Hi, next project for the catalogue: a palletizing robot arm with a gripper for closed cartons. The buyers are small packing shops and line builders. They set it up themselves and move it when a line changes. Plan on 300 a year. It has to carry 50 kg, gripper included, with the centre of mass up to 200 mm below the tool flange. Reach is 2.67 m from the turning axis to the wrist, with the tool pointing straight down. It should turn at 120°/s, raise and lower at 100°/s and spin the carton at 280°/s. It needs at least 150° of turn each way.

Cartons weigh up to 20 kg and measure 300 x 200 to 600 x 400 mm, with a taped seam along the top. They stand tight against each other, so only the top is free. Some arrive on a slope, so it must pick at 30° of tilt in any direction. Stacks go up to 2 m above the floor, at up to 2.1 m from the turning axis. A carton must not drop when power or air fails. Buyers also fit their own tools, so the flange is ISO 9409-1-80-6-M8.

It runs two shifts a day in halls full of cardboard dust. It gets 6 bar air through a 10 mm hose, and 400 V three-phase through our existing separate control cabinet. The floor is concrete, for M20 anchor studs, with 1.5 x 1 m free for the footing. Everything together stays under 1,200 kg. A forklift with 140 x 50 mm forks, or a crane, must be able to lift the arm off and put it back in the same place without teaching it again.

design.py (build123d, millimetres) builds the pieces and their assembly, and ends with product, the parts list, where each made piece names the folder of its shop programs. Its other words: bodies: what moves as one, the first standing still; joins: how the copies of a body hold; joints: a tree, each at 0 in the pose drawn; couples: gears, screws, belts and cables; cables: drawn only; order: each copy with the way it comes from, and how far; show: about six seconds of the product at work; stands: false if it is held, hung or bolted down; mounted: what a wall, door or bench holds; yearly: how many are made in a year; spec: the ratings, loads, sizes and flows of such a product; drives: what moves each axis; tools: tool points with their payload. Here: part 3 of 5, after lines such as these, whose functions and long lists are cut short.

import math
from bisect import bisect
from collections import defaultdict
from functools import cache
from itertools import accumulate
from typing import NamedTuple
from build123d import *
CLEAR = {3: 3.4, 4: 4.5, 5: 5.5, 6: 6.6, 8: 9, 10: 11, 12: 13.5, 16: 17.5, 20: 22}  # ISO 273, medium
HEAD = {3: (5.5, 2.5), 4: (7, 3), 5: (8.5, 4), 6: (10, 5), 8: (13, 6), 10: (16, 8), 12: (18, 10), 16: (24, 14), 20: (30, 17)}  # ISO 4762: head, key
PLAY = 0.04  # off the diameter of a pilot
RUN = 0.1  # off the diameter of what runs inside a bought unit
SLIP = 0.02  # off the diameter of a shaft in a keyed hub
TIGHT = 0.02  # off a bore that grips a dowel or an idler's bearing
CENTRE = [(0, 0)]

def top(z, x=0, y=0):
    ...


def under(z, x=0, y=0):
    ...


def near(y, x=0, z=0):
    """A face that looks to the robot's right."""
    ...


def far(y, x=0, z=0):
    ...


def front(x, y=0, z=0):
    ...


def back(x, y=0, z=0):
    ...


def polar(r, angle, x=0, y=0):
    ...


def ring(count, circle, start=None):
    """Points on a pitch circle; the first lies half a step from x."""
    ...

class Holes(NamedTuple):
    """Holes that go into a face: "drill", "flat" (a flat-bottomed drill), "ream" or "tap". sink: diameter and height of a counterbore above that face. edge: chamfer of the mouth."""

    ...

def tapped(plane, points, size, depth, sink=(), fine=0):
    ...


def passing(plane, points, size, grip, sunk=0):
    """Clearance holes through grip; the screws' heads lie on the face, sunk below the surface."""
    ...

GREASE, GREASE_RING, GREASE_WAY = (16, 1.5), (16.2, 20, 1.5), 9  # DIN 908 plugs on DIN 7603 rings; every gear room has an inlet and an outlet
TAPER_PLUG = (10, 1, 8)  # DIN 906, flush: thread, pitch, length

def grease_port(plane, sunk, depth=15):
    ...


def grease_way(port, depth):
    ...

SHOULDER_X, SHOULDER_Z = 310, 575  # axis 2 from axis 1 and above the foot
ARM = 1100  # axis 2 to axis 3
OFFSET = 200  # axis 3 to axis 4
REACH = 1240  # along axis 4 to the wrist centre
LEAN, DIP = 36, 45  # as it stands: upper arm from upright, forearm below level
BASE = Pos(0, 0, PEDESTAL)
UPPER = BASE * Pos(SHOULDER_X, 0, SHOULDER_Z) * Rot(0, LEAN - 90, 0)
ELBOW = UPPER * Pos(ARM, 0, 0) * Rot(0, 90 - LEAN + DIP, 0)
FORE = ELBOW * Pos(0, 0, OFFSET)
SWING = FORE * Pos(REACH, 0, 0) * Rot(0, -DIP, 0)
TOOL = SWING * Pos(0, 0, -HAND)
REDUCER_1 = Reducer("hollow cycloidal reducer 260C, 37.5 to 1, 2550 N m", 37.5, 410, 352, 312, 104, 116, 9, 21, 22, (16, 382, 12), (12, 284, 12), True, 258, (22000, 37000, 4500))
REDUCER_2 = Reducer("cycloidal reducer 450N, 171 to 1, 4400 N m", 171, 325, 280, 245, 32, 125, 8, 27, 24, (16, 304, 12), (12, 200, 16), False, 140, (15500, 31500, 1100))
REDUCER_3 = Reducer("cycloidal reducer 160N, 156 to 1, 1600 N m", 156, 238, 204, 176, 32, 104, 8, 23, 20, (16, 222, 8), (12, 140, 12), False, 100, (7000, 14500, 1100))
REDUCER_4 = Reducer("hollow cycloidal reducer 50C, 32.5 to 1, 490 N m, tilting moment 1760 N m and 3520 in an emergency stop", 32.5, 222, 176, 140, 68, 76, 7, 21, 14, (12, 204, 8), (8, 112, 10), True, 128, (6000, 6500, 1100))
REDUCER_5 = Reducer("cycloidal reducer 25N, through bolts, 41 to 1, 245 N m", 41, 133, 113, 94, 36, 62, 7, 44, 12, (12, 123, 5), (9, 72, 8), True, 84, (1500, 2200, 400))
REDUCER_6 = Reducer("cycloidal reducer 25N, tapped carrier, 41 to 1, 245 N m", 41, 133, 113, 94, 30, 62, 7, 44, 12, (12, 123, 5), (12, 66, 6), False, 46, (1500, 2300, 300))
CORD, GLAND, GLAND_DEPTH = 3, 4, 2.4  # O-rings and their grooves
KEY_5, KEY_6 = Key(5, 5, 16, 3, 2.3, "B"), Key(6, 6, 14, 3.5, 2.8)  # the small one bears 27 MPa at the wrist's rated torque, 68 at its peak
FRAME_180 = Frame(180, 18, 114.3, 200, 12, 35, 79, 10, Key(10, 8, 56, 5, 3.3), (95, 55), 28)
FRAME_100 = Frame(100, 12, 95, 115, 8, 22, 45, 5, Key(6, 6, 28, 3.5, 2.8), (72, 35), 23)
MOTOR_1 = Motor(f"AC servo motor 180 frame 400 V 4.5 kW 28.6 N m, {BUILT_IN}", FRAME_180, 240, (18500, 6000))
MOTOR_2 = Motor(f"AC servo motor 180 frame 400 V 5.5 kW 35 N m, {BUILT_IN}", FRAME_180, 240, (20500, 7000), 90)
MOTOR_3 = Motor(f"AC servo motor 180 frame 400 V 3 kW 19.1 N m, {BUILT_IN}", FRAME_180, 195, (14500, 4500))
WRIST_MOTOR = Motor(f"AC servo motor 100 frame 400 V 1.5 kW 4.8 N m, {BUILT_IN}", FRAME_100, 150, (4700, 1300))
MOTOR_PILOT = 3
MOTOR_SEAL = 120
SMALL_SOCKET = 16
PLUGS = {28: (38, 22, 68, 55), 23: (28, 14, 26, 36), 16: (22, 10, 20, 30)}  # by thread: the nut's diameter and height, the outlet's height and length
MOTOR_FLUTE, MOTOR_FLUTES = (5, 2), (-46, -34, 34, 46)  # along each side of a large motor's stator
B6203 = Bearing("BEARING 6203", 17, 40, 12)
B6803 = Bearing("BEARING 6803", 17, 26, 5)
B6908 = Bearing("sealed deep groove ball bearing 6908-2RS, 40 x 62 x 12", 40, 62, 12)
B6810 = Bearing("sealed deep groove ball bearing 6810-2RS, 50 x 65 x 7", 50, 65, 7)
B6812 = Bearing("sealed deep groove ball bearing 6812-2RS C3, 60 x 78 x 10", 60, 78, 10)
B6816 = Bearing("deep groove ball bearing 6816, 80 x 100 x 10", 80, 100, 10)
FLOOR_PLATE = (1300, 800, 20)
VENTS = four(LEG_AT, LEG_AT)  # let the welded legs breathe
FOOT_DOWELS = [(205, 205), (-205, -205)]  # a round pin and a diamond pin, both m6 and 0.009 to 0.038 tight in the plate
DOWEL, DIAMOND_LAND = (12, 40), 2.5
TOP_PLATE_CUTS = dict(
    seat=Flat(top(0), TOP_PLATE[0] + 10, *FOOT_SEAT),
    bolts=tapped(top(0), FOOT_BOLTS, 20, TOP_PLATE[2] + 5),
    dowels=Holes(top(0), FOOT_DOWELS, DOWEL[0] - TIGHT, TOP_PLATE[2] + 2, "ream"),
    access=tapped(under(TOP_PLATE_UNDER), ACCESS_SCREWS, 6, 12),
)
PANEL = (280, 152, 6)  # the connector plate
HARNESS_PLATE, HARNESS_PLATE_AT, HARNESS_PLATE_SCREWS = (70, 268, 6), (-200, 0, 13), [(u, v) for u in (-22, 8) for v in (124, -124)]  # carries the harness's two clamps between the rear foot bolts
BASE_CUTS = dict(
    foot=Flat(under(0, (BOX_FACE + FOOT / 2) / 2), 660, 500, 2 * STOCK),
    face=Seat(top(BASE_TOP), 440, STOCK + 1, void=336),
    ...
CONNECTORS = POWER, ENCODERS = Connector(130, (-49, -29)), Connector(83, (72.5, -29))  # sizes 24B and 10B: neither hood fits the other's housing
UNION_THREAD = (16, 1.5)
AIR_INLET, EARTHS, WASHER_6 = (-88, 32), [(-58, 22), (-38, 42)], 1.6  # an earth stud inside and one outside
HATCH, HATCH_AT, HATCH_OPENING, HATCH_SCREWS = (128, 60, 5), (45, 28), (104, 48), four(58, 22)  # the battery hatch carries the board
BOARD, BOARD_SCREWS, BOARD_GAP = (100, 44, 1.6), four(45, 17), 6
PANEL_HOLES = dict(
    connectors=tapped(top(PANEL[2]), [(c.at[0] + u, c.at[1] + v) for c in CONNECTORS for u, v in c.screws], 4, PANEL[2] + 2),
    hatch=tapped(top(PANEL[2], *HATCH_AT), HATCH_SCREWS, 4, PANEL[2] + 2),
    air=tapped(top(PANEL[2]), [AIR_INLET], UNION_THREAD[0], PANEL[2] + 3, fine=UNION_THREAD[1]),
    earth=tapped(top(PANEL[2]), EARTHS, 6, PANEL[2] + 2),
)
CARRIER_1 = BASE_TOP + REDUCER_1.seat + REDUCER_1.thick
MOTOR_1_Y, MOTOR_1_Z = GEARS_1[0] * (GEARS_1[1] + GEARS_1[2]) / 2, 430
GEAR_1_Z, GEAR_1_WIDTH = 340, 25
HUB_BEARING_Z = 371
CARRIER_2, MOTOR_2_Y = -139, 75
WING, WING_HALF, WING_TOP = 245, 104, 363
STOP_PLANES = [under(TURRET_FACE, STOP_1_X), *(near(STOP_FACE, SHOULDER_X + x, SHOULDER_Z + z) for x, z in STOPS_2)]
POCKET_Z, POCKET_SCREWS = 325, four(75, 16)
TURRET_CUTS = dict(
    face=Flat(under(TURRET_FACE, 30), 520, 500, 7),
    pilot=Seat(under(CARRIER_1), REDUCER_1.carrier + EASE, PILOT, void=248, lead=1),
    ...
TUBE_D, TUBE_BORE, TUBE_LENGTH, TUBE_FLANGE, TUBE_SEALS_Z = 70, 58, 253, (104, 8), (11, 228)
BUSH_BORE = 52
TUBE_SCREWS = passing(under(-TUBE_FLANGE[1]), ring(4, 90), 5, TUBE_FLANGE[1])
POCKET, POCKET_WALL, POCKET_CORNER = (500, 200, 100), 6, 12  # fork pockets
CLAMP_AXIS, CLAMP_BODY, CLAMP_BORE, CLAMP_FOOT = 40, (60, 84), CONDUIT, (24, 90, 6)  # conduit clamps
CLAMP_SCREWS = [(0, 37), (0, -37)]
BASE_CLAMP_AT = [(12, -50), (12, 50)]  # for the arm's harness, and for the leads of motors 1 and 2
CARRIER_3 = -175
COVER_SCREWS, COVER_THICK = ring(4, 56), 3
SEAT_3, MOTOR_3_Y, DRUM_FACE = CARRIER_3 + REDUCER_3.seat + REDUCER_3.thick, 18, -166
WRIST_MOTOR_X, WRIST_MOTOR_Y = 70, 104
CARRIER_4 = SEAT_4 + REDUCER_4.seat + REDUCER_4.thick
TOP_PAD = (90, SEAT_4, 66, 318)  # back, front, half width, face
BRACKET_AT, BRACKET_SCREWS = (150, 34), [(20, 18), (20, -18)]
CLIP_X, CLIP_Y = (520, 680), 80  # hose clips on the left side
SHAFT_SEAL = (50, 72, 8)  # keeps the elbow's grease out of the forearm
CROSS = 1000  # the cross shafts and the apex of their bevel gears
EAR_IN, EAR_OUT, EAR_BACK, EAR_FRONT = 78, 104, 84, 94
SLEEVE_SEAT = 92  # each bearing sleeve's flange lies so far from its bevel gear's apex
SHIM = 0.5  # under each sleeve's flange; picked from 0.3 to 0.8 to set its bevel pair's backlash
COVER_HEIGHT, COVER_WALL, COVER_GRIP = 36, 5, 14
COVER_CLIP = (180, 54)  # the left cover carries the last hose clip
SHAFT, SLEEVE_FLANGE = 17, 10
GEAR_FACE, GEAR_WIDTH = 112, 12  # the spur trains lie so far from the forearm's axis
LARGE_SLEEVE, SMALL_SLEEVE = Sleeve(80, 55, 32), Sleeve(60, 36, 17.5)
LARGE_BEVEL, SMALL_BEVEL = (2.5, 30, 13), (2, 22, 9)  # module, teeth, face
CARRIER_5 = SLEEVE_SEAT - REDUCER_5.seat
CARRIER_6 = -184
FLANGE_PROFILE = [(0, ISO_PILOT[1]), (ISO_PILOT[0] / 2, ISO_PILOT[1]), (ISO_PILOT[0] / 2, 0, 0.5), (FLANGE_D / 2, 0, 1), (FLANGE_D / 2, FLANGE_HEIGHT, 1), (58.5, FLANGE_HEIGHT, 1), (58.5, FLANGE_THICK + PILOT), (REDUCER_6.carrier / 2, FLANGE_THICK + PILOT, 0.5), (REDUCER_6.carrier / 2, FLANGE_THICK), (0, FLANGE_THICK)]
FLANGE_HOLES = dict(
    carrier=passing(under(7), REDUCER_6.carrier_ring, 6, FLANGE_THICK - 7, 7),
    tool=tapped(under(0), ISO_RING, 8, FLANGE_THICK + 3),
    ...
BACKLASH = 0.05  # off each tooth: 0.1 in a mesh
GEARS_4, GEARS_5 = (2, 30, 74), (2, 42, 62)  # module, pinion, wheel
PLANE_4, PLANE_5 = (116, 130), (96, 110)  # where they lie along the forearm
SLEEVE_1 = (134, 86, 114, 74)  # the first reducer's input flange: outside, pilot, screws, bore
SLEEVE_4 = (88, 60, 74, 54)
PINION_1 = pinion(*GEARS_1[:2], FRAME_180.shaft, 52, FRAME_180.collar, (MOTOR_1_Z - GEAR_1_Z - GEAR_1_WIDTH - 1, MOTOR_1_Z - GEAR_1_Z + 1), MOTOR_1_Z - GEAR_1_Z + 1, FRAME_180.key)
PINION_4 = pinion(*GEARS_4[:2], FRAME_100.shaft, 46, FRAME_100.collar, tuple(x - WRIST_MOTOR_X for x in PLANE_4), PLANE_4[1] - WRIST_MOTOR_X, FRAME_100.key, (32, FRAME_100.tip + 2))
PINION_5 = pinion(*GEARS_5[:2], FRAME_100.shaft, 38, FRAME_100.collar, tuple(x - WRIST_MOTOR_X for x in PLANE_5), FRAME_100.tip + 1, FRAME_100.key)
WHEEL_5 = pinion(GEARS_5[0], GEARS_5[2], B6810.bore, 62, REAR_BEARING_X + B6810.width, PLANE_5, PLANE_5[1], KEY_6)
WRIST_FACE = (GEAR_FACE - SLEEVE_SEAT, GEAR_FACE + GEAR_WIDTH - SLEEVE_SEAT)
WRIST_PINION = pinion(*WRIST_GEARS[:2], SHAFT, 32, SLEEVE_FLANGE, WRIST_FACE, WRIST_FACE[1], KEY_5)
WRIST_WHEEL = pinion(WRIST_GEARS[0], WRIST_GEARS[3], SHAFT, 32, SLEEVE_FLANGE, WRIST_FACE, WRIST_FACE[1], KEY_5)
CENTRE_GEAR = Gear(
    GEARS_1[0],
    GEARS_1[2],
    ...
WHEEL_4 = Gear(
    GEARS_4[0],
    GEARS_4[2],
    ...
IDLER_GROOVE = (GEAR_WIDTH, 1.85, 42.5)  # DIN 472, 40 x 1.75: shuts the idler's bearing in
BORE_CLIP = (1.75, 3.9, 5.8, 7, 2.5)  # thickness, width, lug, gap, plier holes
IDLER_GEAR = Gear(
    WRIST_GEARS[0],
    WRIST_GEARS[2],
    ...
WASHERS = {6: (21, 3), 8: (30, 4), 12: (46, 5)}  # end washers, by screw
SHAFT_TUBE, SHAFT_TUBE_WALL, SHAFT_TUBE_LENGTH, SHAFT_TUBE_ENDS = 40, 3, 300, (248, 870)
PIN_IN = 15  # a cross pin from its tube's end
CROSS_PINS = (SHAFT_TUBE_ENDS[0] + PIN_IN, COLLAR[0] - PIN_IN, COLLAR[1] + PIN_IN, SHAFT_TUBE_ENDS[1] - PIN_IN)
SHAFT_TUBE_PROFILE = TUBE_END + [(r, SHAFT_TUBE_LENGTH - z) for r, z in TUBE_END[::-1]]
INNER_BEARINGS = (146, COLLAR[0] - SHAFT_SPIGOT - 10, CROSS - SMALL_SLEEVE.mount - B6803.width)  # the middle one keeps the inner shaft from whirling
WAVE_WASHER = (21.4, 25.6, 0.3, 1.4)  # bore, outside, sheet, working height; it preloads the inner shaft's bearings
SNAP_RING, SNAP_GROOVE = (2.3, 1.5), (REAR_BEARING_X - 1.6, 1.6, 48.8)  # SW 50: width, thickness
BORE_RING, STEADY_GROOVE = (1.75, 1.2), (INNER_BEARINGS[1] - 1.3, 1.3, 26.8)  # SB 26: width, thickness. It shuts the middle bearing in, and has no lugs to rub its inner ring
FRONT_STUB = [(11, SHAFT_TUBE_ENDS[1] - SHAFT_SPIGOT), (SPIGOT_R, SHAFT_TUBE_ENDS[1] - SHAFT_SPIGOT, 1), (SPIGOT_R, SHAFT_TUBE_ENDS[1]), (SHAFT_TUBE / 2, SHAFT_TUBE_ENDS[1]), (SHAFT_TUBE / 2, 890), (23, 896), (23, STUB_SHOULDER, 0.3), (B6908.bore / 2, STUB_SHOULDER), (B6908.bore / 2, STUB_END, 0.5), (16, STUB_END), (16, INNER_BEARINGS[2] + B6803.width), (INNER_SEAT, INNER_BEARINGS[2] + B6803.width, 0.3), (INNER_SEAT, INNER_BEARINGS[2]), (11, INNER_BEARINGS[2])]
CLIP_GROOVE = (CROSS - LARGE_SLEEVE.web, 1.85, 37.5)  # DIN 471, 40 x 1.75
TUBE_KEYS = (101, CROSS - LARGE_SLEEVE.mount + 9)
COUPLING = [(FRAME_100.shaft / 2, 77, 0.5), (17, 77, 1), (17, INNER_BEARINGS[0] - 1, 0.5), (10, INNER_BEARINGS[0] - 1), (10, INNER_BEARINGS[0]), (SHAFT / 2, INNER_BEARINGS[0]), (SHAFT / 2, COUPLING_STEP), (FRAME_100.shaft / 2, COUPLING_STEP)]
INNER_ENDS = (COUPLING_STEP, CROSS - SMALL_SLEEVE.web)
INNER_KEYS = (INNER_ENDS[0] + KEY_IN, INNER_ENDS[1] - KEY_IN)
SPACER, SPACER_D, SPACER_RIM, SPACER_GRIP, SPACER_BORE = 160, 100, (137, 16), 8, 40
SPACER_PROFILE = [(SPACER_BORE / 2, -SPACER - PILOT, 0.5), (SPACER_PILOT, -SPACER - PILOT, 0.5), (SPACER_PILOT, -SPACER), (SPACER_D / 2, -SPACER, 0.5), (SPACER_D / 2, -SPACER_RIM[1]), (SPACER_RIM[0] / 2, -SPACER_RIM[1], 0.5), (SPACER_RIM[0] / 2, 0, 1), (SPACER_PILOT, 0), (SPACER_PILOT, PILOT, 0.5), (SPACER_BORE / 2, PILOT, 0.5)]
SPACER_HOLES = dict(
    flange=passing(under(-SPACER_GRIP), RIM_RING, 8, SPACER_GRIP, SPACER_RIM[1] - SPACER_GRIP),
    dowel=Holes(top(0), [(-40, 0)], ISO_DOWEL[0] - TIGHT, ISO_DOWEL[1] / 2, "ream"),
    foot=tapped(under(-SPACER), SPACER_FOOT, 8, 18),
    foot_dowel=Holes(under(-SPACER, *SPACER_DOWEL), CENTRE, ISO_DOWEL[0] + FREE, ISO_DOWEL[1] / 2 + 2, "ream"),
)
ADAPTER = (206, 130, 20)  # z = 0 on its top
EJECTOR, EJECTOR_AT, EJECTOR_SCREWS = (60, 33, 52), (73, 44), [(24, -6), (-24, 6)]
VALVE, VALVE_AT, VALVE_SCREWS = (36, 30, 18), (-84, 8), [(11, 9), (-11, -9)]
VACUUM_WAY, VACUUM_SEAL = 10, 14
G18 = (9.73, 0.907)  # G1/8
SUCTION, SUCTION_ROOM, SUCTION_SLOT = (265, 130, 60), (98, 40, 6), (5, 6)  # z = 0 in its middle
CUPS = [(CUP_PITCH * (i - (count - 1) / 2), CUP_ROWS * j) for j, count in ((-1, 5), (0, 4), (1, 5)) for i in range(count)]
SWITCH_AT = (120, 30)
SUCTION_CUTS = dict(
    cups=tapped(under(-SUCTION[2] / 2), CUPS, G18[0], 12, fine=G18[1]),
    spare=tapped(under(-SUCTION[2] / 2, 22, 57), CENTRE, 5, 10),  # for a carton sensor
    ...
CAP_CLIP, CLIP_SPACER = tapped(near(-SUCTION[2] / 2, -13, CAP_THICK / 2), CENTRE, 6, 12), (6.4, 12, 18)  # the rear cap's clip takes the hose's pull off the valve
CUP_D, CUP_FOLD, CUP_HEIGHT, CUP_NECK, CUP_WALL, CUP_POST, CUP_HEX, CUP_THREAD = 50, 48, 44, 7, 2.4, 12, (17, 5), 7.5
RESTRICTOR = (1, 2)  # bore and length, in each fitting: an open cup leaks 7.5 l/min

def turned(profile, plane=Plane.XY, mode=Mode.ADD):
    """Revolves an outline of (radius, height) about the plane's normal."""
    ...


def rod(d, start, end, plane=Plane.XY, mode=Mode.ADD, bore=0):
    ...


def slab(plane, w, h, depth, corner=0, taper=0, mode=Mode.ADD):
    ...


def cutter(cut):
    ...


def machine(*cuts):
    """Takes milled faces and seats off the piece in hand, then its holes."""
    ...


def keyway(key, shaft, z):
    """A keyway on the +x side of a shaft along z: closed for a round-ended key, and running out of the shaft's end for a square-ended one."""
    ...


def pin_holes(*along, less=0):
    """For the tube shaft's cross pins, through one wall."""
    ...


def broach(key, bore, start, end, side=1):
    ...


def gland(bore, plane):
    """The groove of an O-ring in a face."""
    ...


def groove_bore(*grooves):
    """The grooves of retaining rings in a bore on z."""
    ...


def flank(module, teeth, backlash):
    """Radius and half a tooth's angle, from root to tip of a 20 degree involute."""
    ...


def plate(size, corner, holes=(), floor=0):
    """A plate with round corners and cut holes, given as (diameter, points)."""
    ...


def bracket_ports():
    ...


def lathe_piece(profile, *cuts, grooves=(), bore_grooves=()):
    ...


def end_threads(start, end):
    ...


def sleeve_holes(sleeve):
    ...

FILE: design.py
def make_front_stub():
    return lathe_piece(FRONT_STUB, keyway(KEY_6, B6908.bore, TUBE_KEYS[1]), pin_holes(CROSS_PINS[3], less=TIGHT), grooves=[CLIP_GROOVE])


@cache
def make_shaft_tube():
    return lathe_piece(SHAFT_TUBE_PROFILE, pin_holes(PIN_IN, SHAFT_TUBE_LENGTH - PIN_IN))


def make_inner_shaft():
    with BuildPart() as shaft:
        rod(SHAFT, *INNER_ENDS)
        machine(*end_threads(*INNER_ENDS), *(keyway(KEY_5, SHAFT, z) for z in INNER_KEYS))
    return shaft.part


def make_coupling():
    with BuildPart() as coupling:
        turned(COUPLING)
        broach(FRAME_100.key, FRAME_100.shaft, COUPLING[0][1], INNER_BEARINGS[0])
        broach(KEY_5, SHAFT, COUPLING[0][1], INNER_BEARINGS[0], -1)
    return coupling.part


def make_tool_flange():
    return lathe_piece(FLANGE_PROFILE, *FLANGE_HOLES.values())


def make_tool_spacer():
    return lathe_piece(SPACER_PROFILE, *SPACER_HOLES.values())


def spur_gear(gear):
    side, step = flank(gear.module, gear.teeth, BACKLASH), 360 / gear.teeth
    heights, outside = [p[1] for p in gear.profile], side[-1][0] + 1
    straight = len(side) > 5  # the flank runs on radially below the base circle
    edges = []  # joined all at once, which is far quicker than one by one
    for k in range(gear.teeth):
        up, down = [Vector(*polar(r, k * step - a)) for r, a in side], [Vector(*polar(r, k * step + a)) for r, a in side]
        for points in (up, down):
            edges.append(Edge.make_spline(points[straight:]))
            if straight:
                edges.append(Edge.make_line(*points[:2]))
        crest, foot = Vector(*polar(outside, k * step)), Vector(*polar(side[0][0], (k + 1) * step - side[0][1]))
        edges += [Edge.make_line(a, b) for a, b in ((up[-1], crest), (crest, down[-1]), (down[0], foot))]
    with BuildPart() as wheel:
        turned(gear.profile)
        with BuildSketch(top(gear.face[0])):
            Circle(outside + 1)
            make_face(Wire(edges).edges(), mode=Mode.SUBTRACT)
        extrude(amount=gear.face[1] - gear.face[0], dir=(0, 0, 1), mode=Mode.SUBTRACT)
        if gear.key:
            broach(gear.key, gear.bore, min(heights), max(heights))
        groove_bore(*gear.grooves)
        machine(*gear.holes)
    return wheel.part


def make_centre_gear():
    return spur_gear(CENTRE_GEAR)


def make_pinion_1():
    return spur_gear(PINION_1)


def make_pinion_4():
    return spur_gear(PINION_4)


def make_wheel_4():
    return spur_gear(WHEEL_4)


def make_pinion_5():
    return spur_gear(PINION_5)


def make_wheel_5():
    return spur_gear(WHEEL_5)

@cache
def make_wrist_pinion():
    return spur_gear(WRIST_PINION)


@cache
def make_wrist_wheel():
    return spur_gear(WRIST_WHEEL)


@cache
def make_idler_gear():
    return spur_gear(IDLER_GEAR)


# ================================================================ bought parts


@cache
def make_cap_screw(size, length):
    head, key = HEAD[size]
    with BuildPart() as screw:
        turned([(0, -length), (size / 2, -length, 0.6), (size / 2, 0), (head / 2, 0), (head / 2, size, size / 10), (0, size)])
        with BuildSketch(top(size)):
            RegularPolygon(key / 2, 6, major_radius=False)
        extrude(amount=-0.55 * size, mode=Mode.SUBTRACT)
    return screw.part


BUTTON_SCREW, BUTTON_HEAD = (4, 10), (7.6, 2.2, 2.5)  # ISO 7380: thread and length; head, height, key


@cache
def make_button_screw():
    (size, length), (head, high, key) = BUTTON_SCREW, BUTTON_HEAD
    with BuildPart() as screw:
        turned([(0, -length), (size / 2, -length, 0.5), (size / 2, 0), (head / 2, 0), (head / 2, high, 1.8), (0, high)])
        with BuildSketch(top(high)):
            RegularPolygon(key / 2, 6, major_radius=False)
        extrude(amount=-0.6 * high, mode=Mode.SUBTRACT)
    return screw.part


def make_diamond_pin():
    """Its upper half bears on two lands only, which lie on y."""
    (d, length), land = DOWEL, DIAMOND_LAND / 2
    with BuildPart() as pin:
        add(make_dowel(d, length))
        with BuildSketch(top(length / 2)):
            Circle(d)
            Polygon((land, d / 2), (-land, d / 2), (-d / 3, 0), (-land, -d / 2), (land, -d / 2), (d / 3, 0), align=None, mode=Mode.SUBTRACT)
        extrude(amount=length / 2, mode=Mode.SUBTRACT)
    return pin.part


@cache
def make_taper_plug():
    """Its thread's taper of 1 in 16 is left out"""
    d, _, length = TAPER_PLUG
    with BuildPart() as plug:
        turned([(0, -length), (d / 2, -length, 0.6), (d / 2, 0, 0.6), (0, 0)])
        with BuildSketch():
            RegularPolygon(2.5, 6, major_radius=False)
        extrude(amount=-length / 2, mode=Mode.SUBTRACT)
    return plug.part


@cache
def make_ring(bore, outside, height):
    with BuildPart() as washer:
        rod(outside, 0, height, bore=bore)
    return washer.part


@cache
def make_dowel(d, length):
    return lathe_piece([(0, 0), (d / 2, 0, d / 10), (d / 2, length, d / 10), (0, length)])


@cache
def make_o_ring(bore):
    with BuildPart() as seal:
        Torus((bore + CORD) / 2, CORD / 2)
    return seal.part


@cache
def make_key(key):
    with BuildPart() as bar:
        with BuildSketch():
            (Rectangle if key.form == "B" else SlotOverall)(key.length, key.w)
        extrude(amount=key.h)
        chamfer(bar.faces().sort_by(Axis.Z)[0].edges() + bar.faces().sort_by(Axis.Z)[-1].edges(), 0.3)
    return bar.part


def make_circlip():
    inner, width, lug, gap = CLIP_GROOVE[2] / 2, 4.4, 6, 5.6
    with BuildPart() as clip:
        with BuildSketch():
            with Locations((0, 0.2 * width)):
                Circle(inner + 0.8 * width)
            Rectangle(3 * gap, inner + lug, align=(Align.CENTER, Align.MAX))
            Circle(inner + lug, mode=Mode.INTERSECT)
            Circle(inner, mode=Mode.SUBTRACT)
            Rectangle(gap, inner + 2 * lug, align=(Align.CENTER, Align.MAX), mode=Mode.SUBTRACT)
            with Locations((-gap, -inner - 2.6), (gap, -inner - 2.6)):
                Circle(1.25, mode=Mode.SUBTRACT)
        extrude(amount=1.75)
    return clip.part


@cache
def make_bore_circlip():
    (thick, width, lug, gap, hole), outer = BORE_CLIP, IDLER_GROOVE[2] / 2
    across = gap / 2 + hole
    down = math.sqrt((outer - lug + hole) ** 2 - across**2)
    with BuildPart() as clip:
        with BuildSketch():
            Circle(outer + width)
            with Locations((0, -0.2 * width)):
                Circle(outer - 0.8 * width, mode=Mode.SUBTRACT)
            Rectangle(gap + 4 * hole, outer, align=(Align.CENTER, Align.MAX))
            Circle(outer, mode=Mode.INTERSECT)
            Circle(outer - lug, mode=Mode.SUBTRACT)
            Rectangle(gap, outer + lug, align=(Align.CENTER, Align.MAX), mode=Mode.SUBTRACT)
            with Locations((-across, -down), (across, -down)):
                Circle(hole / 2, mode=Mode.SUBTRACT)
        extrude(amount=thick)
    return clip.part


def snap_ring(bore, width, thick):
    with BuildPart() as clip:
        rod(bore + 2 * width, 0, thick, bore=bore)
        slab(top(0, 0, -bore / 2), 5, 4 * width, thick, mode=Mode.SUBTRACT)
    return clip.part


def make_snap_ring():
    return snap_ring(SNAP_GROOVE[2], *SNAP_RING)


def make_bore_snap_ring():
    return snap_ring(STEADY_GROOVE[2] - 2 * BORE_RING[0], *BORE_RING)


def make_wave_washer():
    bore, outside, sheet, high = WAVE_WASHER
    wave = lambda d: Edge.make_spline([(*polar(d / 2, a), (high - sheet) / 2 * (1 + math.cos(math.radians(3 * a)))) for a in range(0, 360, 10)], periodic=True)
    with BuildPart() as washer:
        extrude(Face.make_surface_from_curves(wave(bore), wave(outside)), sheet, (0, 0, 1))
    return washer.part


def make_shaft_seal():
    """A rotary shaft seal, type A; its open side faces the grease at +z."""
    shaft, outside, w = SHAFT_SEAL
    case = [(0.93, 0), (1, 0.1), (1, 0.9), (0.93, 1), (0.76, 1), (0.72, 0.95), (0.72, 0.28)]
    lip = [(0.3, 0.28), (0.25, 0.42), (0.3, 0.56), (0.3, 0.76), (0.36, 0.8), (0.36, 0.88), (0.3, 0.95), (0.23, 0.95), (0, 0.72), (0.205, 0.28), (0.22, 0)]
    with BuildPart() as seal:
        turned([((shaft + a * (outside - shaft)) / 2, b * w) for a, b in case] + [(shaft / 2 + a * w, b * w) for a, b in lip])
        with Locations((0, 0, 0.66 * w)):
            Torus(shaft / 2 + 0.34 * w, 0.07 * w)  # the garter spring
    return seal.part


def make_cable_bush():
    r, bore = TUBE_BORE / 2 + PLAY, BUSH_BORE / 2
    return lathe_piece([(bore, -24, 1), (r, -24, 1), (r, 0), (r + 1.5, 0), (r + 1.5, 5), (bore, 5, 2)])


def race(bearing):
    return bearing.bore + 0.32 * (bearing.outside - bearing.bore)


@cache
def make_inner_ring(bearing):
    a, b = bearing.bore / 2, race(bearing) / 2
    return lathe_piece([(a, 0, 0.3), (b, 0), (b, bearing.width), (a, bearing.width, 0.3)])


@cache
def make_outer_ring(bearing):
    a, b = race(bearing) / 2 + 0.3, bearing.outside / 2
    return lathe_piece([(a, 0), (b, 0, 0.3), (b, bearing.width, 0.3), (a, bearing.width)])


@cache
def make_grease_plug():
    with BuildPart() as plug:
        turned([(0, -12), (GREASE[0] / 2, -12, 0.9), (GREASE[0] / 2, 0), (10.5, 0), (10.5, 3, 0.5), (0, 3)])
        with BuildSketch(top(3)):
            RegularPolygon(4, 6, major_radius=False)
        extrude(amount=-7.5, mode=Mode.SUBTRACT)
    return plug.part


@cache
def make_bevel_gear(size, sleeve, bore, hub, key):
    """A straight mitre gear with its apex at the origin; a tooth and the keyway point along +x."""
    module, teeth, face = size
    cone, lean = module * teeth / math.sqrt(2), math.sqrt(0.5)
    toe = 1 - face / cone
    spot = lambda f, h: (f * (cone + h) * lean, f * (cone - h) * lean)  # radius and height, h above the pitch cone
    heel, root = spot(1, -1.6 * module), spot(toe, -1.6 * module)
    blank = [(bore / 2, sleeve.web), (root[0] - 0.2, sleeve.web), root, spot(toe, module), spot(1, module), heel, (heel[0] - 1.5, heel[1] + 1.5), (hub / 2, heel[1] + 1.5), (hub / 2, sleeve.mount - 1), (bore / 2 + 1.5, sleeve.mount - 1), (bore / 2 + 1.5, sleeve.mount), (bore / 2, sleeve.mount)]
    virtual = teeth * math.sqrt(2)
    side = [(r - cone, (180 / virtual - a) * math.sqrt(2)) for r, a in flank(module, virtual, BACKLASH)]
    side.append((1.5 * module, side[-1][1] + 0.5))
    with BuildPart() as gap:
        for f in (toe - 0.08, 1.08):
            with BuildSketch(Plane(Vector(1, 0, 1) * f * cone * lean, (0, 1, 0), (1, 0, 1))):
                half = [(f * (cone + h) * math.sin(math.radians(a) * lean), f * (cone - (cone + h) * math.cos(math.radians(a) * lean))) for h, a in side]
                Polygon(*half, *[(-u, v) for u, v in half[::-1]], align=None)
        loft(ruled=True)
    with BuildPart() as gear:
        turned(blank)
        with PolarLocations(0, teeth, 180 / teeth):
            add(gap.part, mode=Mode.SUBTRACT)
        broach(key, bore, sleeve.web - 1, sleeve.mount)
    return gear.part


def waist(unit):
    """Where the cycloid discs run in the pin ring."""
    return -0.7 * unit.length, -0.35 * unit.length


@cache
def make_reducer_case(unit):
    r, body_r, (a, b) = (unit.carrier + RUN) / 2, (unit.body - PLAY) / 2, waist(unit)
    rear, flange = 6 - unit.length if unit.length > 70 else -unit.length, -unit.seat - unit.thick
    with BuildPart() as case:
        turned([(r, rear), (body_r, rear, 1), (body_r, flange), (unit.flange / 2, flange, 0.5), (unit.flange / 2, -unit.seat, 0.5), (body_r, -unit.seat), (body_r, -unit.nose, 1), (r, -unit.nose), (r, b + RUN), (r + 4, b + RUN), (r + 4, a - RUN), (r, a - RUN)])
        machine(Holes(top(-unit.seat), unit.case_ring, CLEAR[unit.case_bolts[2]], unit.thick + 1))
    return case.part


def input_collar(unit):
    return -0.55 * unit.length - 4, -0.55 * unit.length + 4


TUBE_THREADS = tapped(under(-REDUCER_1.length), TUBE_SCREWS.points, 5, 12)
OUTLET_1 = grease_port(under(1 - REDUCER_1.length, 90), 1)  # drains axis 1 at its lowest point, over the access cover


def make_reducer_carrier(unit):
    r, (a, b), (low, high) = (unit.carrier - PLAY) / 2, waist(unit), input_collar(unit)
    with BuildPart() as carrier:
        turned([(unit.bore / 2, -unit.length), (r, -unit.length), (r, a), (r + 4, a), (r + 4, b), (r, b), (r, 0, 0.5), (unit.bore / 2, 0)])
        rod(unit.bore + 6, low - RUN, high + RUN, mode=Mode.SUBTRACT)
        gland(unit.seal, top(0))
        machine(unit.carrier_holes)
        if unit is REDUCER_1:
            rod(unit.bore + 2, -unit.length, 26 - unit.length, bore=TUBE_D)
            machine(TUBE_THREADS, OUTLET_1, grease_way(OUTLET_1, REDUCER_1.length))
    return carrier.part


def sleeve_threads(unit):
    """The tapped holes in a hollow reducer's input flange."""
    if unit is REDUCER_1:
        return tapped(top(GEAR_1_Z - CARRIER_1), ring(6, SLEEVE_1[2]), 8, 16)
    return tapped(under(PLANE_4[1] - CARRIER_4), ring(6, SLEEVE_4[2]), 5, 12)


def make_hollow_input(unit):
    (outside, pilot, _, bore), start = (SLEEVE_1, 28 - unit.length) if unit is REDUCER_1 else (SLEEVE_4, -12)
    holes = sleeve_threads(unit)
    with BuildPart() as sleeve:
        rod(unit.bore - RUN, start, holes.plane.origin.Z)
        rod(unit.bore + 6 - RUN, *input_collar(unit))
        rod(outside, -holes.depth, 0, holes.plane)
        turned([(0, 0), ((pilot - PLAY) / 2, 0), ((pilot - PLAY) / 2, 3, 0.5), (0, 3)], holes.plane)
        rod(bore, -200, 200, mode=Mode.SUBTRACT)
        machine(holes)
    return sleeve.part


INPUT_END = 170  # an input gear's end from its motor's face
INPUT_6 = (-SLEEVE_SEAT - SLEEVE_FLANGE, -162)
INPUT_5 = under(CARRIER_5 - SLEEVE_SEAT)  # the short shafts' frame on the fifth reducer


def make_motor_input(unit, motor_face):
    """The input gear that a large motor's shaft carries into its reducer."""
    frame = FRAME_180
    with BuildPart() as gear:
        rod(52, motor_face + frame.collar, -unit.length - 2)
        rod(unit.bore - RUN, -unit.length - 2, motor_face + INPUT_END)
        rod(unit.bore + 6 - RUN, *input_collar(unit))
        rod(frame.shaft, motor_face, motor_face + frame.tip + 2, mode=Mode.SUBTRACT)
        rod(CLEAR[frame.screw], motor_face, 0, mode=Mode.SUBTRACT)
        broach(frame.key, frame.shaft, motor_face, motor_face + frame.tip)
    return gear.part


def make_bend_input():
    end = SMALL_SLEEVE.ends[1]
    with BuildPart() as shaft:
        rod(REDUCER_5.bore - RUN, -10, INPUT_5.origin.Z - SLEEVE_FLANGE)
        rod(REDUCER_5.bore + 6 - RUN, *input_collar(REDUCER_5))
        rod(SHAFT - SLIP, SLEEVE_FLANGE, end, INPUT_5)
        add([INPUT_5.location * tool for cut in (keyway(KEY_5, SHAFT, SMALL_SLEEVE.keys[1]), end_threads(0, end)[1]) for tool in cutter(cut)], mode=Mode.SUBTRACT)
    return shaft.part


def make_flange_input():
    start, end = (CARRIER_6 - z for z in INPUT_6)
    with BuildPart() as gear:
        rod(SHAFT + 6, start, start + 1)
        rod(REDUCER_6.bore - RUN, start + 1, end)
        rod(REDUCER_6.bore + 6 - RUN, *input_collar(REDUCER_6))
        rod(SHAFT, start, start + 22, mode=Mode.SUBTRACT)
        rod(CLEAR[6], start, end, mode=Mode.SUBTRACT)
        broach(KEY_5, SHAFT, start, start + 22)
    return gear.part


def sockets(motor):
    """The shoulders of the power and the encoder socket, with their threads."""
    f = motor.frame
    power = Plane((f.square / 2 + (22 if f is FRAME_180 else 2), 0, 0.45 * f.square - motor.length), (0, 0, 1), (1, 0, 0))
    encoder = Plane(Rot(0, 0, motor.encoder_turn) * Plane((f.encoder[0] / 2 + 4, 0, -motor.length - f.encoder[1] / 2), (0, 0, 1), (1, 0, 0)).location)
    return (power, f.socket), (encoder, SMALL_SOCKET)


def rotor_steps(motor):
    f = motor.frame
    return (f.shaft + 5, 6 - motor.length, -0.3 * f.square), (0.5 * f.square, 0.3 * f.square - motor.length, -0.3 * f.square)


@cache
def make_motor_case(motor):
    f = motor.frame
    flat = f.circle / math.sqrt(2) - 2 * f.screw - 2
    with BuildPart() as case:
        with BuildSketch():
            Rectangle(f.square, f.square)
            Circle(f.circle / 2 + 1.2 * f.screw, mode=Mode.INTERSECT)
            with Locations(*ring(4, f.circle)):
                Circle(CLEAR[f.screw] / 2, mode=Mode.SUBTRACT)
        extrude(amount=-f.thick)
        brake = 0.3 * f.square - motor.length
        for start, end, less in ((-f.thick, -2 * f.thick, 2), (-2 * f.thick, brake, 5), (brake, -motor.length, 2)):  # end shield, stator, brake
            with BuildSketch(top(start)):
                RectangleRounded(f.square - less, flat - less, 3)
                RectangleRounded(flat - less, f.square - less, 3)
                Circle(f.circle / 2 - f.screw - less / 2)
            extrude(amount=end - start)
        if f is FRAME_180:
            with BuildSketch(top(-2 * f.thick)):
                with PolarLocations((f.square - 5) / 2, 4), Locations(*((0, v) for v in MOTOR_FLUTES)):
                    Rectangle(2 * MOTOR_FLUTE[1], MOTOR_FLUTE[0])
            extrude(amount=brake + 2 * f.thick, mode=Mode.SUBTRACT)
        turned([(0, -motor.length), (f.encoder[0] / 2, -motor.length), (f.encoder[0] / 2, -motor.length - f.encoder[1], 4), (0, -motor.length - f.encoder[1])])
        turned([(0, 0), ((f.pilot - PLAY) / 2, 0), ((f.pilot - PLAY) / 2, MOTOR_PILOT, 0.5), (0, MOTOR_PILOT)])
        for plane, thread in sockets(motor):
            slab(plane.offset(-thread), 1.5 * thread, 1.5 * thread, thread, 3)
            rod(thread, 0, 8, plane)
        (journal, start, _), (rotor, a, b) = rotor_steps(motor)
        rod(journal + RUN, start - 1, MOTOR_PILOT, mode=Mode.SUBTRACT)
        rod(rotor + 1, a - RUN, b + RUN, mode=Mode.SUBTRACT)
        if f is FRAME_180:
            gland(MOTOR_SEAL, top(0))
    return case.part


def shaft_thread(frame):
    return tapped(top(frame.tip), CENTRE, frame.screw, 2.5 * frame.screw)


@cache
def make_motor_rotor(motor):
    f = motor.frame
    (journal, start, _), magnets = rotor_steps(motor)
    with BuildPart() as rotor:
        turned([(0, start), (journal / 2, start), (journal / 2, f.collar), ((f.shaft - SLIP) / 2, f.collar), ((f.shaft - SLIP) / 2, f.tip, 1), (0, f.tip)])
        rod(*magnets)
        with BuildSketch(Plane((f.shaft / 2 - f.key.shaft, 0, f.tip - 4 - f.key.length / 2), (0, 0, 1), (1, 0, 0))):
            SlotOverall(f.key.length, f.key.w - SLIP)
        extrude(amount=f.key.h)
        machine(shaft_thread(f))
    return rotor.part


@cache
def make_plug(thread):
    """An angled circular plug with a coupling nut; its cable leaves along +x."""
    nut, high, outlet, length = PLUGS[thread]
    with BuildPart() as plug:
        turned([(0, 0), (nut / 2, 0, 1), (nut / 2, high, 1), (0.42 * nut, high), (0.42 * nut, outlet + 0.44 * nut, 0.15 * nut), (0, outlet + 0.44 * nut)])
        turned([(0, 0), (0.36 * nut, 0), (0.36 * nut, 0.6 * length), (0.43 * nut, 0.6 * length), (0.43 * nut, length, 2), (0, length)], front(0, 0, outlet))
        rod(thread, 0, 9, mode=Mode.SUBTRACT)
    return plug.part


HOUSING, HOOD, HOOD_GLAND, INSERT = 24, 58, 26, 24


def make_connector_housing(size):
    with BuildPart() as housing:
        plate((size.pitch + 10, 43, 4), 5, [(CLEAR[4], size.screws)])
        slab(top(4), size.pitch - 11, 40, HOUSING - 4, 4)
        slab(under(0), size.pitch - 21, 30, INSERT, 2)
        for x in (size.pitch / 2 - 22, 22 - size.pitch / 2):  # the locking levers on their pivots
            rod(7, -25, 25, far(0, x, 13))
            for side in (near(-22, x, HOUSING), far(22, x, HOUSING)):
                slab(side, 16, 36, 2, 6)
    return housing.part


def make_connector_hood(size):
    with BuildPart() as hood:
        slab(top(HOUSING), size.pitch - 10, 43, HOOD, 8, 3)
        fillet(hood.faces().sort_by(Axis.Z)[-1].edges(), 4)
        turned([(0, 0), (14, 0), (14, 8), (17, 8), (17, HOOD_GLAND, 4), (0, HOOD_GLAND)], top(HOUSING + HOOD))
    return hood.part


@cache
def make_bulkhead(bore=0):
    """A bulkhead fitting that screws into its plate: a push-in air union, or a signal socket."""
    with BuildPart() as fitting:
        with BuildSketch():
            RegularPolygon(9.5, 6, major_radius=False)
        extrude(amount=6)
        turned([(0, -18), (UNION_THREAD[0] / 2, -18, 1), (UNION_THREAD[0] / 2, 20, 1), (0, 20)])
        if bore:
            rod(bore, -18, 20, mode=Mode.SUBTRACT)
    return fitting.part


SIGNAL_PLUG, SIGNAL_THREAD = 38, 10


def make_signal_plug():
    r = UNION_THREAD[0] / 2
    return lathe_piece([(0, SIGNAL_THREAD + 1), (r, SIGNAL_THREAD + 1), (r, 0), (r + 2, 0, 0.5), (r + 2, 14, 0.5), (r, 14), (r, SIGNAL_PLUG, 2), (0, SIGNAL_PLUG)])


@cache
def make_conduit_clamp():
    r, half = CLAMP_BODY[0] / 2, CLAMP_BODY[1] / 2
    with BuildPart() as clamp:
        plate(CLAMP_FOOT, 4, [(CLEAR[6], CLAMP_SCREWS)])
        slab(Plane.XY, CLAMP_FOOT[0] - 2, 40, CLAMP_AXIS - 12)
        side = [(r - 4, half, 2), (r - 4, half - 8), (r - 1, half - 8, 1), (r - 1, half - 20, 1), (r - 5, half - 20), (r - 5, 14), (r, 14, 2)]
        turned([(0, half), *side, *[(p[0], -p[1], *p[2:]) for p in side[::-1]], (0, -half)], front(0, 0, CLAMP_AXIS))
        rod(CLAMP_BORE, -half, half, front(0, 0, CLAMP_AXIS), Mode.SUBTRACT)
    return clamp.part


CLIP_BORE, CLIP_OFFSET = 17, 21


@cache
def make_hose_clip():
    with BuildPart() as clip:
        with BuildSketch():
            with Locations((0, CLIP_OFFSET / 2 - 4)):
                Rectangle(15, CLIP_OFFSET + 8)
            Circle(CLEAR[6] / 2, mode=Mode.SUBTRACT)
        extrude(amount=2)
        rod(CLIP_BORE + 5, -7.5, 7.5, front(0, CLIP_OFFSET, CLIP_BORE / 2 + 2.5), bore=CLIP_BORE)
    return clip.part


EJECTOR_INLET = (14, 10)  # x and z on its right side


def make_ejector():
    with BuildPart() as ejector:
        plate(EJECTOR, 2, [(CLEAR[4], EJECTOR_SCREWS)])
        turned([(0, 0), (8, 0), (8, 6), (6.5, 6), (6.5, 20, 1), (0, 20)], top(EJECTOR[2], -6))  # the silencer
        turned([(0, 0), (5.5, 0), (5.5, 12, 1), (0, 12)], near(-EJECTOR[1] / 2, *EJECTOR_INLET))
        rod(8, 10, EJECTOR[2] + 20, top(0, -6), Mode.SUBTRACT)
        rod(VACUUM_WAY, 0, 20, mode=Mode.SUBTRACT)
    return ejector.part


LUG_HOLE, LUG_RING, LUG_THICK, LUG_NECK, LUG_BARREL, LUG_SLEEVE = 6.4, 12, 1, 13, (5.6, 6.2), (6.7, 13.5)


def make_earth_lug():
    d, length = LUG_BARREL
    with BuildPart() as lug:
        with BuildSketch():
            Circle(LUG_RING / 2)
            with Locations((LUG_NECK / 2 - 0.1, 0)):
                Rectangle(LUG_NECK - 0.2, 0.85 * d)
            Circle(LUG_HOLE / 2, mode=Mode.SUBTRACT)
        extrude(amount=LUG_THICK)
        rod(d, 0, length, front(LUG_NECK - 0.8, 0, d / 2), bore=d - 2 * LUG_THICK)
    return lug.part


def make_lug_sleeve():
    with BuildPart() as sleeve:
        rod(LUG_SLEEVE[0], 0, LUG_SLEEVE[1], front(LUG_NECK, 0, LUG_BARREL[0] / 2), bore=LUG_BARREL[0] + 0.06)
        fillet(sleeve.edges().filter_by(GeomType.CIRCLE).group_by(Axis.X)[-1].sort_by(SortBy.RADIUS)[-1], 0.2)
    return sleeve.part


def make_air_valve():
    with BuildPart() as valve:
        plate(VALVE, 2, [(CLEAR[4], VALVE_SCREWS)])
        turned([(0, 0), (7, 0), (7, 12, 1), (0, 12)], back(-VALVE[0] / 2, 3, VALVE[2] / 2))
        turned([(0, 0), (5.5, 0), (5.5, 12, 1), (0, 12)], top(VALVE[2], 8, -5))
    return valve.part


def make_vacuum_switch():
    with BuildPart() as switch:
        turned([(0, -CUP_THREAD), (G18[0] / 2, -CUP_THREAD, 0.6), (G18[0] / 2, 0), (7, 0), (7, 8), (0, 8)])
        with BuildSketch(top(8)):
            RegularPolygon(13, 6, major_radius=False)
        extrude(amount=26)
        turned([(0, 0), (10, 0), (10, 16, 1.5), (0, 16)], far(0, 0, 22))  # its lamp
    return switch.part


@cache
def make_cup_fitting():
    with BuildPart() as fitting:
        with BuildSketch():
            RegularPolygon(CUP_HEX[0] / 2, 6, major_radius=False)
        extrude(amount=-CUP_HEX[1])
        turned([(0, 0), (G18[0] / 2, 0), (G18[0] / 2, CUP_THREAD, 0.55), (0, CUP_THREAD)])
        rod(CUP_POST, -CUP_HEX[1] - CUP_NECK, 0)
        rod(4, -20, 0, mode=Mode.SUBTRACT)
        rod(RESTRICTOR[0], 0, RESTRICTOR[1], mode=Mode.SUBTRACT)
        rod(4, RESTRICTOR[1], 20, mode=Mode.SUBTRACT)
    return fitting.part


@cache
def make_bellows_cup():
    r, z, fold = CUP_POST / 2 + CUP_WALL, -CUP_HEX[1] - CUP_NECK, (CUP_HEIGHT - CUP_NECK) / 2.6
    outside = [(r, -CUP_HEX[1]), (r, z)]
    for k in range(2):
        outside += [(CUP_FOLD / 2, z - (k + 0.45) * fold), (CUP_FOLD / 2, z - (k + 0.55) * fold), (r + 0.12 * CUP_D, z - (k + 1) * fold)]
    outside.append((CUP_D / 2, -CUP_HEX[1] - CUP_HEIGHT))
    return lathe_piece(outside + [(u - CUP_WALL, v) for u, v in outside[::-1]])


# ================================================================ where each copy stands, on which body, and in which order it is fitted

PLACES, BODIES, JOINS = defaultdict(list), defaultdict(list), []
UP, DOWN = (0, 0, 1), (0, 0, -1)
FLIP = Rot(180, 0, 0)
SCREWS = {  # ISO 4762, class 12.9: thread and length
    "Foot bolt": (20, 60),
    "Earth stud": (6, 10),
    "Screw M16x50": (16, 50),
    "Screw M12x120": (12, 120),
    "Screw M12x110": (12, 110),
    "Screw M12x45": (12, 45),
    "Screw M12x40": (12, 40),
    "Screw M12x35": (12, 35),
    "Screw M10x80": (10, 80),
    "Screw M10x35": (10, 35),
    "Screw M8x65": (8, 65),
    "Screw M8x35": (8, 35),
    "Screw M8x30": (8, 30),
    "Screw M8x25": (8, 25),
    "Screw M8x20": (8, 20),
    "Screw M6x50": (6, 50),
    "Screw M6x45": (6, 45),
    "Screw M6x40": (6, 40),
    "Screw M6x30": (6, 30),
    "Screw M6x25": (6, 25),
    "Screw M6x20": (6, 20),
    "Screw M6x16": (6, 16),
    "Screw M6x12": (6, 12),
    "Screw M6x10": (6, 10),
    "Screw M5x25": (5, 25),
    "Screw M5x20": (5, 20),
    "Screw M5x16": (5, 16),
    "Screw M5x12": (5, 12),
    "Screw M4x60": (4, 60),
    "Screw M4x25": (4, 25),
    "Screw M4x10": (4, 10),
    "Screw M4x8": (4, 8),
    "Screw M3x12": (3, 12),
}
REDUCERS = {1: REDUCER_1, 2: REDUCER_2, 3: REDUCER_3, 4: REDUCER_4, 5: REDUCER_5, 6: REDUCER_6}
MOTORS = {"Motor 1": MOTOR_1, "Motor 2": MOTOR_2, "Motor 3": MOTOR_3, "Wrist motor": WRIST_MOTOR}
BEARINGS = {"6203": B6203, "6803": B6803, "6908": B6908, "6810": B6810, "6812": B6812, "6816": B6816}
TUBE_SEAL = 65
O_RINGS = sorted({unit.seal for unit in REDUCERS.values()} | {MOTOR_SEAL, TUBE_SEAL, VACUUM_SEAL})


def on(frame, plane):
    return frame * plane.location


def point(frame, x=0, y=0, z=0):
    return [round(v, 3) for v in (frame * Pos(x, y, z)).position]


def heading(frame, x=0, y=0, z=0):
    return [round(v, 5) for v in (frame * Pos(x, y, z)).position - frame.position]


def last(name, back=0):
    return f"{name}-{len(PLACES[name]) - back}"


def fit(name, body, places, way=UP, travel=250, path=None):
    """Gives copies their places and their body; returns their step. way: whence they come, in their own axes."""
    places = places if isinstance(places, list) else [places]
    PLACES[name] += places
    copies = [last(name, k) for k in reversed(range(len(places)))]
    BODIES[body] += copies
    return {"put": copies, "path": path} if path else {"put": copies, "from": heading(places[0], *way), "travel": travel}


def together(*steps):
    return {**steps[0], "put": [copy for step in steps for copy in step["put"]]}


def group(name, steps, frame, way=UP, travel=400):
    return [{"group": name, "steps": steps}, {"put": ["@" + name], "from": heading(frame, *way), "travel": travel}]


def screws(length, body, frame, holes, lift=0, size=None, **how):
    """Cap screws in these holes, their heads lift above the face."""
    size = size or (holes.d if holes.kind == "tap" else next(m for m, d in CLEAR.items() if d == holes.d))
    return fit(f"Screw M{size}x{length}", body, [frame * at for at in holes.places(lift)], **{"travel": length + 120, **how})


def end_screw(size, length, body, at, **how):
    """A washer and a screw that hold a hub on the end of its shaft."""
    return [fit(f"End washer {size}", body, at, **how), fit(f"Screw M{size}x{length}", body, at * Pos(0, 0, WASHERS[size][1]), **how)]


def key(which, shaft, z, body, frame, **how):
    return fit(f"Key {which.w}", body, on(frame, keyway(which, shaft, z).plane), **how)


def bearing(number, inner, outer, at, way=UP, **how):
    return together(fit(f"Inner ring {number}", inner, at, way, **how), fit(f"Outer ring {number}", outer, at))


def o_ring(bore, body, face, way=UP):
    return fit(f"O-ring {bore}", body, face * Pos(0, 0, -GLAND_DEPTH / 2), way)


def reducer(axis, bodies, frames, way=UP):
    return together(*(fit(f"Reducer {axis} {part}", body, at, way) for part, body, at in zip(("case", "carrier", "input"), bodies, frames)))


def motor(name, body, rotor, at, turn=0):
    return together(fit(f"{name} case", body, at, DOWN), fit(f"{name} rotor", rotor, at * Rot(0, 0, turn)))


def plug_places(which, at, turns):
    return [on(at, plane) * Rot(0, 0, turn) for (plane, _), turn in zip(sockets(which), turns)]


def plugs(which, body, at, turns):
    return [fit(f"Plug M{thread}", body, place, path=[heading(place, z=20), heading(at, z=-250)]) for (_, thread), place in zip(sockets(which), plug_places(which, at, turns))]


def grease_plug(body, frame, port, **how):
    at = on(frame, port.plane)
    return [fit("Sealing ring", body, at, **how), fit("Grease plug", body, at * Pos(0, 0, GREASE_RING[2]), **how)]


def taper_plugs(body, frame, port):
    return fit("Taper plug", body, [frame * at for at in port.places(-0.5)], travel=60)


def stops(*planes):
    places = [on(BASE, plane) for plane in planes]
    return [fit("Stop", "turret", places), fit("Stop buffer", "turret", places)]


def earth_stud(at):
    return [
        fit("Earth washer", "base", at * Pos(0, 0, -WASHER_6)),
        together(fit("Earth lug", "base", at), fit("Earth lug sleeve", "base", at)),
        fit("Earth lock washer", "base", at * Pos(0, 0, LUG_THICK)),
        fit("Earth stud", "base", at * Pos(0, 0, LUG_THICK + WASHER_6)),
    ]


def conduit_clamp(body, at, length):
    return [fit("Conduit clamp", body, at), screws(length, body, at, passing(top(CLAMP_FOOT[2]), CLAMP_SCREWS, 6, CLAMP_FOOT[2]))]


def cartridge(size, shaft, housing, at, turn=0):
    """A sleeve with its two bearings, short shaft and bevel gear, built on the bench and screwed in on its shim."""
    sleeve, turning = {"Large": LARGE_SLEEVE, "Small": SMALL_SLEEVE}[size], at * Rot(0, 0, turn)
    steps = [
        fit(f"{size} sleeve", housing, at),
        bearing("6203", shaft, housing, at * Pos(0, 0, sleeve.nose), DOWN),
        fit(f"{size} bevel shaft", shaft, turning),
        bearing("6203", shaft, housing, at * Pos(0, 0, SLEEVE_FLANGE - B6203.width)),
        key(KEY_5, SHAFT, sleeve.keys[0], shaft, turning),
        key(KEY_5, SHAFT, sleeve.keys[1], shaft, turning),
        fit(f"{size} bevel gear", shaft, turning * Pos(0, 0, -SLEEVE_SEAT), DOWN),
        *end_screw(6, 16, shaft, turning * Pos(0, 0, sleeve.web - SLEEVE_SEAT) * FLIP),
    ]
    return [fit(f"{size} shim", housing, at * Pos(0, 0, -SHIM)), *group(f"{shaft} cartridge", steps, at), screws(20, housing, at, sleeve_holes(sleeve))]


def spur(name, shaft, at):
    return [fit(name, shaft, at), *end_screw(6, 16, shaft, at * Pos(0, 0, WRIST_FACE[1]))]


def idler(body, at):
    turned_on = at * Rot(0, 0, 180 / IDLER_GEAR.teeth)
    steps = [fit("Idler gear", body, turned_on), bearing("6203", "forearm", body, at), fit("Bore circlip", body, at * Pos(0, 0, IDLER_GROOVE[0]))]
    JOINS.append([last("Outer ring 6203"), last("Idler gear"), "press"])
    return [fit("Idler pin", "forearm", at), *group(body + " with its bearing", steps, at), *end_screw(6, 45, "forearm", at * Pos(0, 0, GEAR_WIDTH))]


def geared_motor(name, body, rotor, at, turn, gear, length, seal=()):
    """A motor that takes its pinion with it through its seat."""
    which, turning = MOTORS[name], at * Rot(0, 0, turn)
    end = PINIONS[gear].profile[-1][1]
    steps = [motor(name, body, rotor, at, turn), *(o_ring(bore, body, at) for bore in seal), fit(gear, rotor, turning), *end_screw(which.frame.screw, length, rotor, turning * Pos(0, 0, end))]
    return group(f"motor with {gear.lower()}", steps, at, DOWN)


def motor_screws(which, body, at):
    f = which.frame
    return screws(35 if f is FRAME_180 else 25, body, at, passing(under(-f.thick), ring(4, f.circle), f.screw, f.thick))


PINIONS = {"Pinion 1": PINION_1, "Pinion 4": PINION_4, "Pinion 5": PINION_5}
AT_PANEL = on(BASE, BASE_CUTS["panel"].plane)
AT_HATCH = on(AT_PANEL, PANEL_HOLES["hatch"].plane)
AT_BOARD = AT_HATCH * Pos(0, 0, -BOARD_GAP) * FLIP
AT_CONNECTORS = [AT_PANEL * Pos(*c.at, PANEL[2]) for c in CONNECTORS]
AT_HARNESS = BASE * Pos(*HARNESS_PLATE_AT)
BASE_CLAMPS = [AT_HARNESS * Pos(*at) for at in BASE_CLAMP_AT]
AT_EARTHS = [AT_PANEL * Pos(*EARTHS[0], -WASHER_6) * FLIP * Rot(0, 0, 150), AT_PANEL * Pos(*EARTHS[1], PANEL[2] + WASHER_6) * Rot(0, 0, 90)]
AT_AIR = AT_PANEL * Pos(*AIR_INLET, PANEL[2])
R1, R4, R6 = on(BASE, top(CARRIER_1)), on(FORE, front(CARRIER_4)), on(SWING, under(CARRIER_6))
R2_CASE, R2 = on(BASE, near(CARRIER_2, SHOULDER_X, SHOULDER_Z)), on(UPPER, near(CARRIER_2))
R3_CASE, R3 = on(ELBOW, near(CARRIER_3)), on(UPPER, near(CARRIER_3, ARM))
R5_CASE, R5 = on(FORE, near(CARRIER_5, REACH)), on(SWING, near(CARRIER_5))
M1 = on(BASE, Plane((0, MOTOR_1_Y, MOTOR_1_Z), (-1, 0, 0), DOWN))
M2 = on(BASE, Plane((SHOULDER_X, MOTOR_2_Y, SHOULDER_Z), (-1, 0, 0), (0, -1, 0)))
M3 = on(ELBOW, near(MOTOR_3_Y))
M4, M5, M6 = (on(ELBOW, Plane((WRIST_MOTOR_X, y, OFFSET), UP, (1, 0, 0))) for y in (WRIST_MOTOR_Y, -WRIST_MOTOR_Y, 0))
PLUG_TURNS = {1: (0, 90), 2: (-90, 90), 3: (90, 90), 4: (0, -40), 5: (0, 40), 6: (0, -40)}
AT_TUBE = R1 * Pos(0, 0, -REDUCER_1.length)
AT_POCKETS = [BASE * Rot(0, 0, turn) * Pos(0, -WING - POCKET[1] / 2, POCKET_Z) for turn in (0, 180)]
AT_BRACKET = on(ELBOW, top(TOP_PAD[3], *BRACKET_AT))
AT_PORTS = [AT_BRACKET * at for at in bracket_ports().places()]
AT_SIGNAL = AT_PORTS[1] * Pos(0, 0, 20 - SIGNAL_THREAD)
AT_CLIPS = [on(FORE, far(CLIP_Y, x)) for x in CLIP_X]
ALONG = on(FORE, front(0))  # the long shafts' frame; each is turned by half a tooth of its bevel gear
TUBE_TURN, INNER_TURN = 180 / LARGE_BEVEL[1], 180 / SMALL_BEVEL[1]
TUBE_SHAFT, INNER_SHAFT = ALONG * Rot(0, 0, TUBE_TURN), ALONG * Rot(0, 0, INNER_TURN)

PINION_5_TURN = (180 - TUBE_TURN * GEARS_5[2]) / GEARS_5[1] - 90
NOSE_TURN = DIP - INNER_TURN
AT_CROSS_5, AT_CROSS_6 = on(FORE, far(SLEEVE_SEAT, CROSS)), on(FORE, near(-SLEEVE_SEAT, CROSS))
AT_INPUT_5, AT_BEND, AT_NOSE = on(R5_CASE, INPUT_5), on(FORE, near(-SLEEVE_SEAT, REACH)), on(SWING, under(-SLEEVE_SEAT))
AT_COVERS = [on(FORE, near(-EAR_OUT, CROSS)), on(FORE, far(EAR_OUT, CROSS))]
AT_ADAPTER = TOOL * Pos(0, 0, -SPACER)
AT_SUCTION = AT_ADAPTER * Pos(0, 0, -ADAPTER[2] - SUCTION[2] / 2)
AT_EJECTOR, AT_VALVE = AT_ADAPTER * Pos(*EJECTOR_AT), AT_ADAPTER * Pos(*VALVE_AT)
AT_SWITCH = AT_SUCTION * Pos(*SWITCH_AT, SUCTION[2] / 2)
AT_CUPS = [AT_SUCTION * Pos(x, y, -SUCTION[2] / 2) for x, y in CUPS]
AT_CAPS = [on(AT_SUCTION, SUCTION_CUTS[end].plane) for end in ("front_face", "back_face")]
WRIST_CLIP = AT_COVERS[1] * Pos(*COVER_CLIP, COVER_HEIGHT) * Rot(0, 0, 180)
AT_CLIP_SPACER = on(AT_CAPS[1], CAP_CLIP.plane)
GRIPPER_CLIP = AT_CLIP_SPACER * Pos(0, 0, CLIP_SPACER[2]) * Rot(0, 0, -90)


def through_window(forward, *first):
    """The way out of the fork's bevel room: forward, then up through its window."""
    return [*first, heading(FORE, forward), heading(FORE, z=250)]


PEDESTAL_STEPS = [
    fit("Floor plate", "base", Location()),
    fit("Pedestal leg", "base", [Pos(x, y, FLOOR_PLATE[2]) for x, y in VENTS]),
    fit("Top plate", "base", BASE),
    *(fit(name, "base", BASE * Pos(*at, -DOWEL[1] / 2) * Rot(0, 0, 45)) for name, at in zip(("Foot dowel", "Diamond pin"), FOOT_DOWELS)),
    fit("Access cover", "base", on(BASE, TOP_PLATE_CUTS["access"].plane), path=[[0, 0, -100], [600, 0, 0]]),
    screws(12, "base", BASE, TOP_PLATE_CUTS["access"], COVER_THICK),
]
PANEL_STEPS = [
    fit("Connector plate", "base", AT_PANEL),
    fit("Connector housing", "base", AT_CONNECTORS[0]),
    fit("Encoder housing", "base", AT_CONNECTORS[1]),
    screws(8, "base", AT_PANEL, PANEL_HOLES["connectors"], 4),
    fit("Air union", "base", AT_AIR),
    *(step for at in AT_EARTHS for step in earth_stud(at)),
]
HATCH_STEPS = [
    fit("Battery hatch", "base", AT_HATCH),
    fit("Board spacer", "base", [AT_BOARD * Pos(u, v, -BOARD_GAP) for u, v in BOARD_SCREWS]),
    fit("Battery board", "base", AT_BOARD),
    screws(12, "base", AT_BOARD, passing(top(BOARD[2]), BOARD_SCREWS, 3, BOARD[2])),
]
AXIS_1_STEPS = [
    fit("Base", "base", BASE),
    reducer(1, ("base", "turret", "centre gear"), (R1, R1, R1)),
    screws(40, "base", BASE, BASE_CUTS["reducer"], REDUCER_1.thick),
    *group("cable tube", [fit("Cable tube", "turret", AT_TUBE), fit(f"O-ring {TUBE_SEAL}", "turret", [AT_TUBE * Pos(0, 0, z + GLAND / 2) for z in TUBE_SEALS_Z])], BASE, DOWN, 600),
    screws(16, "turret", AT_TUBE, TUBE_SCREWS, travel=300),
    fit("Centre gear", "centre gear", BASE * Pos(0, 0, GEAR_1_Z)),
    screws(30, "centre gear", BASE * Pos(0, 0, GEAR_1_Z), CENTRE_GEAR.holes[0]),
    bearing("6816", "centre gear", "turret", BASE * Pos(0, 0, HUB_BEARING_Z)),
    o_ring(REDUCER_1.seal, "turret", R1),
    *group("turret with its stop", [fit("Turret", "turret", BASE), *stops(STOP_PLANES[0])], BASE),
    screws(120, "turret", R1, REDUCER_1.carrier_holes, travel=400),
    fit("Cable bush", "turret", AT_TUBE * Pos(0, 0, TUBE_LENGTH)),
    fit("Stop pin", "base", on(BASE, BASE_CUTS["stop"].plane)),
    *grease_plug("turret", BASE, TURRET_CUTS["grease"]),
    *grease_plug("turret", R1, OUTLET_1),
    *group("harness plate", [fit("Harness plate", "base", AT_HARNESS), *(step for at in BASE_CLAMPS for step in conduit_clamp("base", at, 12))], BASE, DOWN),
    screws(12, "base", BASE, BASE_CUTS["harness_plate"], HARNESS_PLATE[2]),
    *group("connector plate", PANEL_STEPS, AT_PANEL),
    screws(16, "base", BASE, BASE_CUTS["panel"], PANEL[2]),
    *group("battery hatch", HATCH_STEPS, AT_PANEL),
    screws(10, "base", AT_PANEL, PANEL_HOLES["hatch"], HATCH[2]),
]
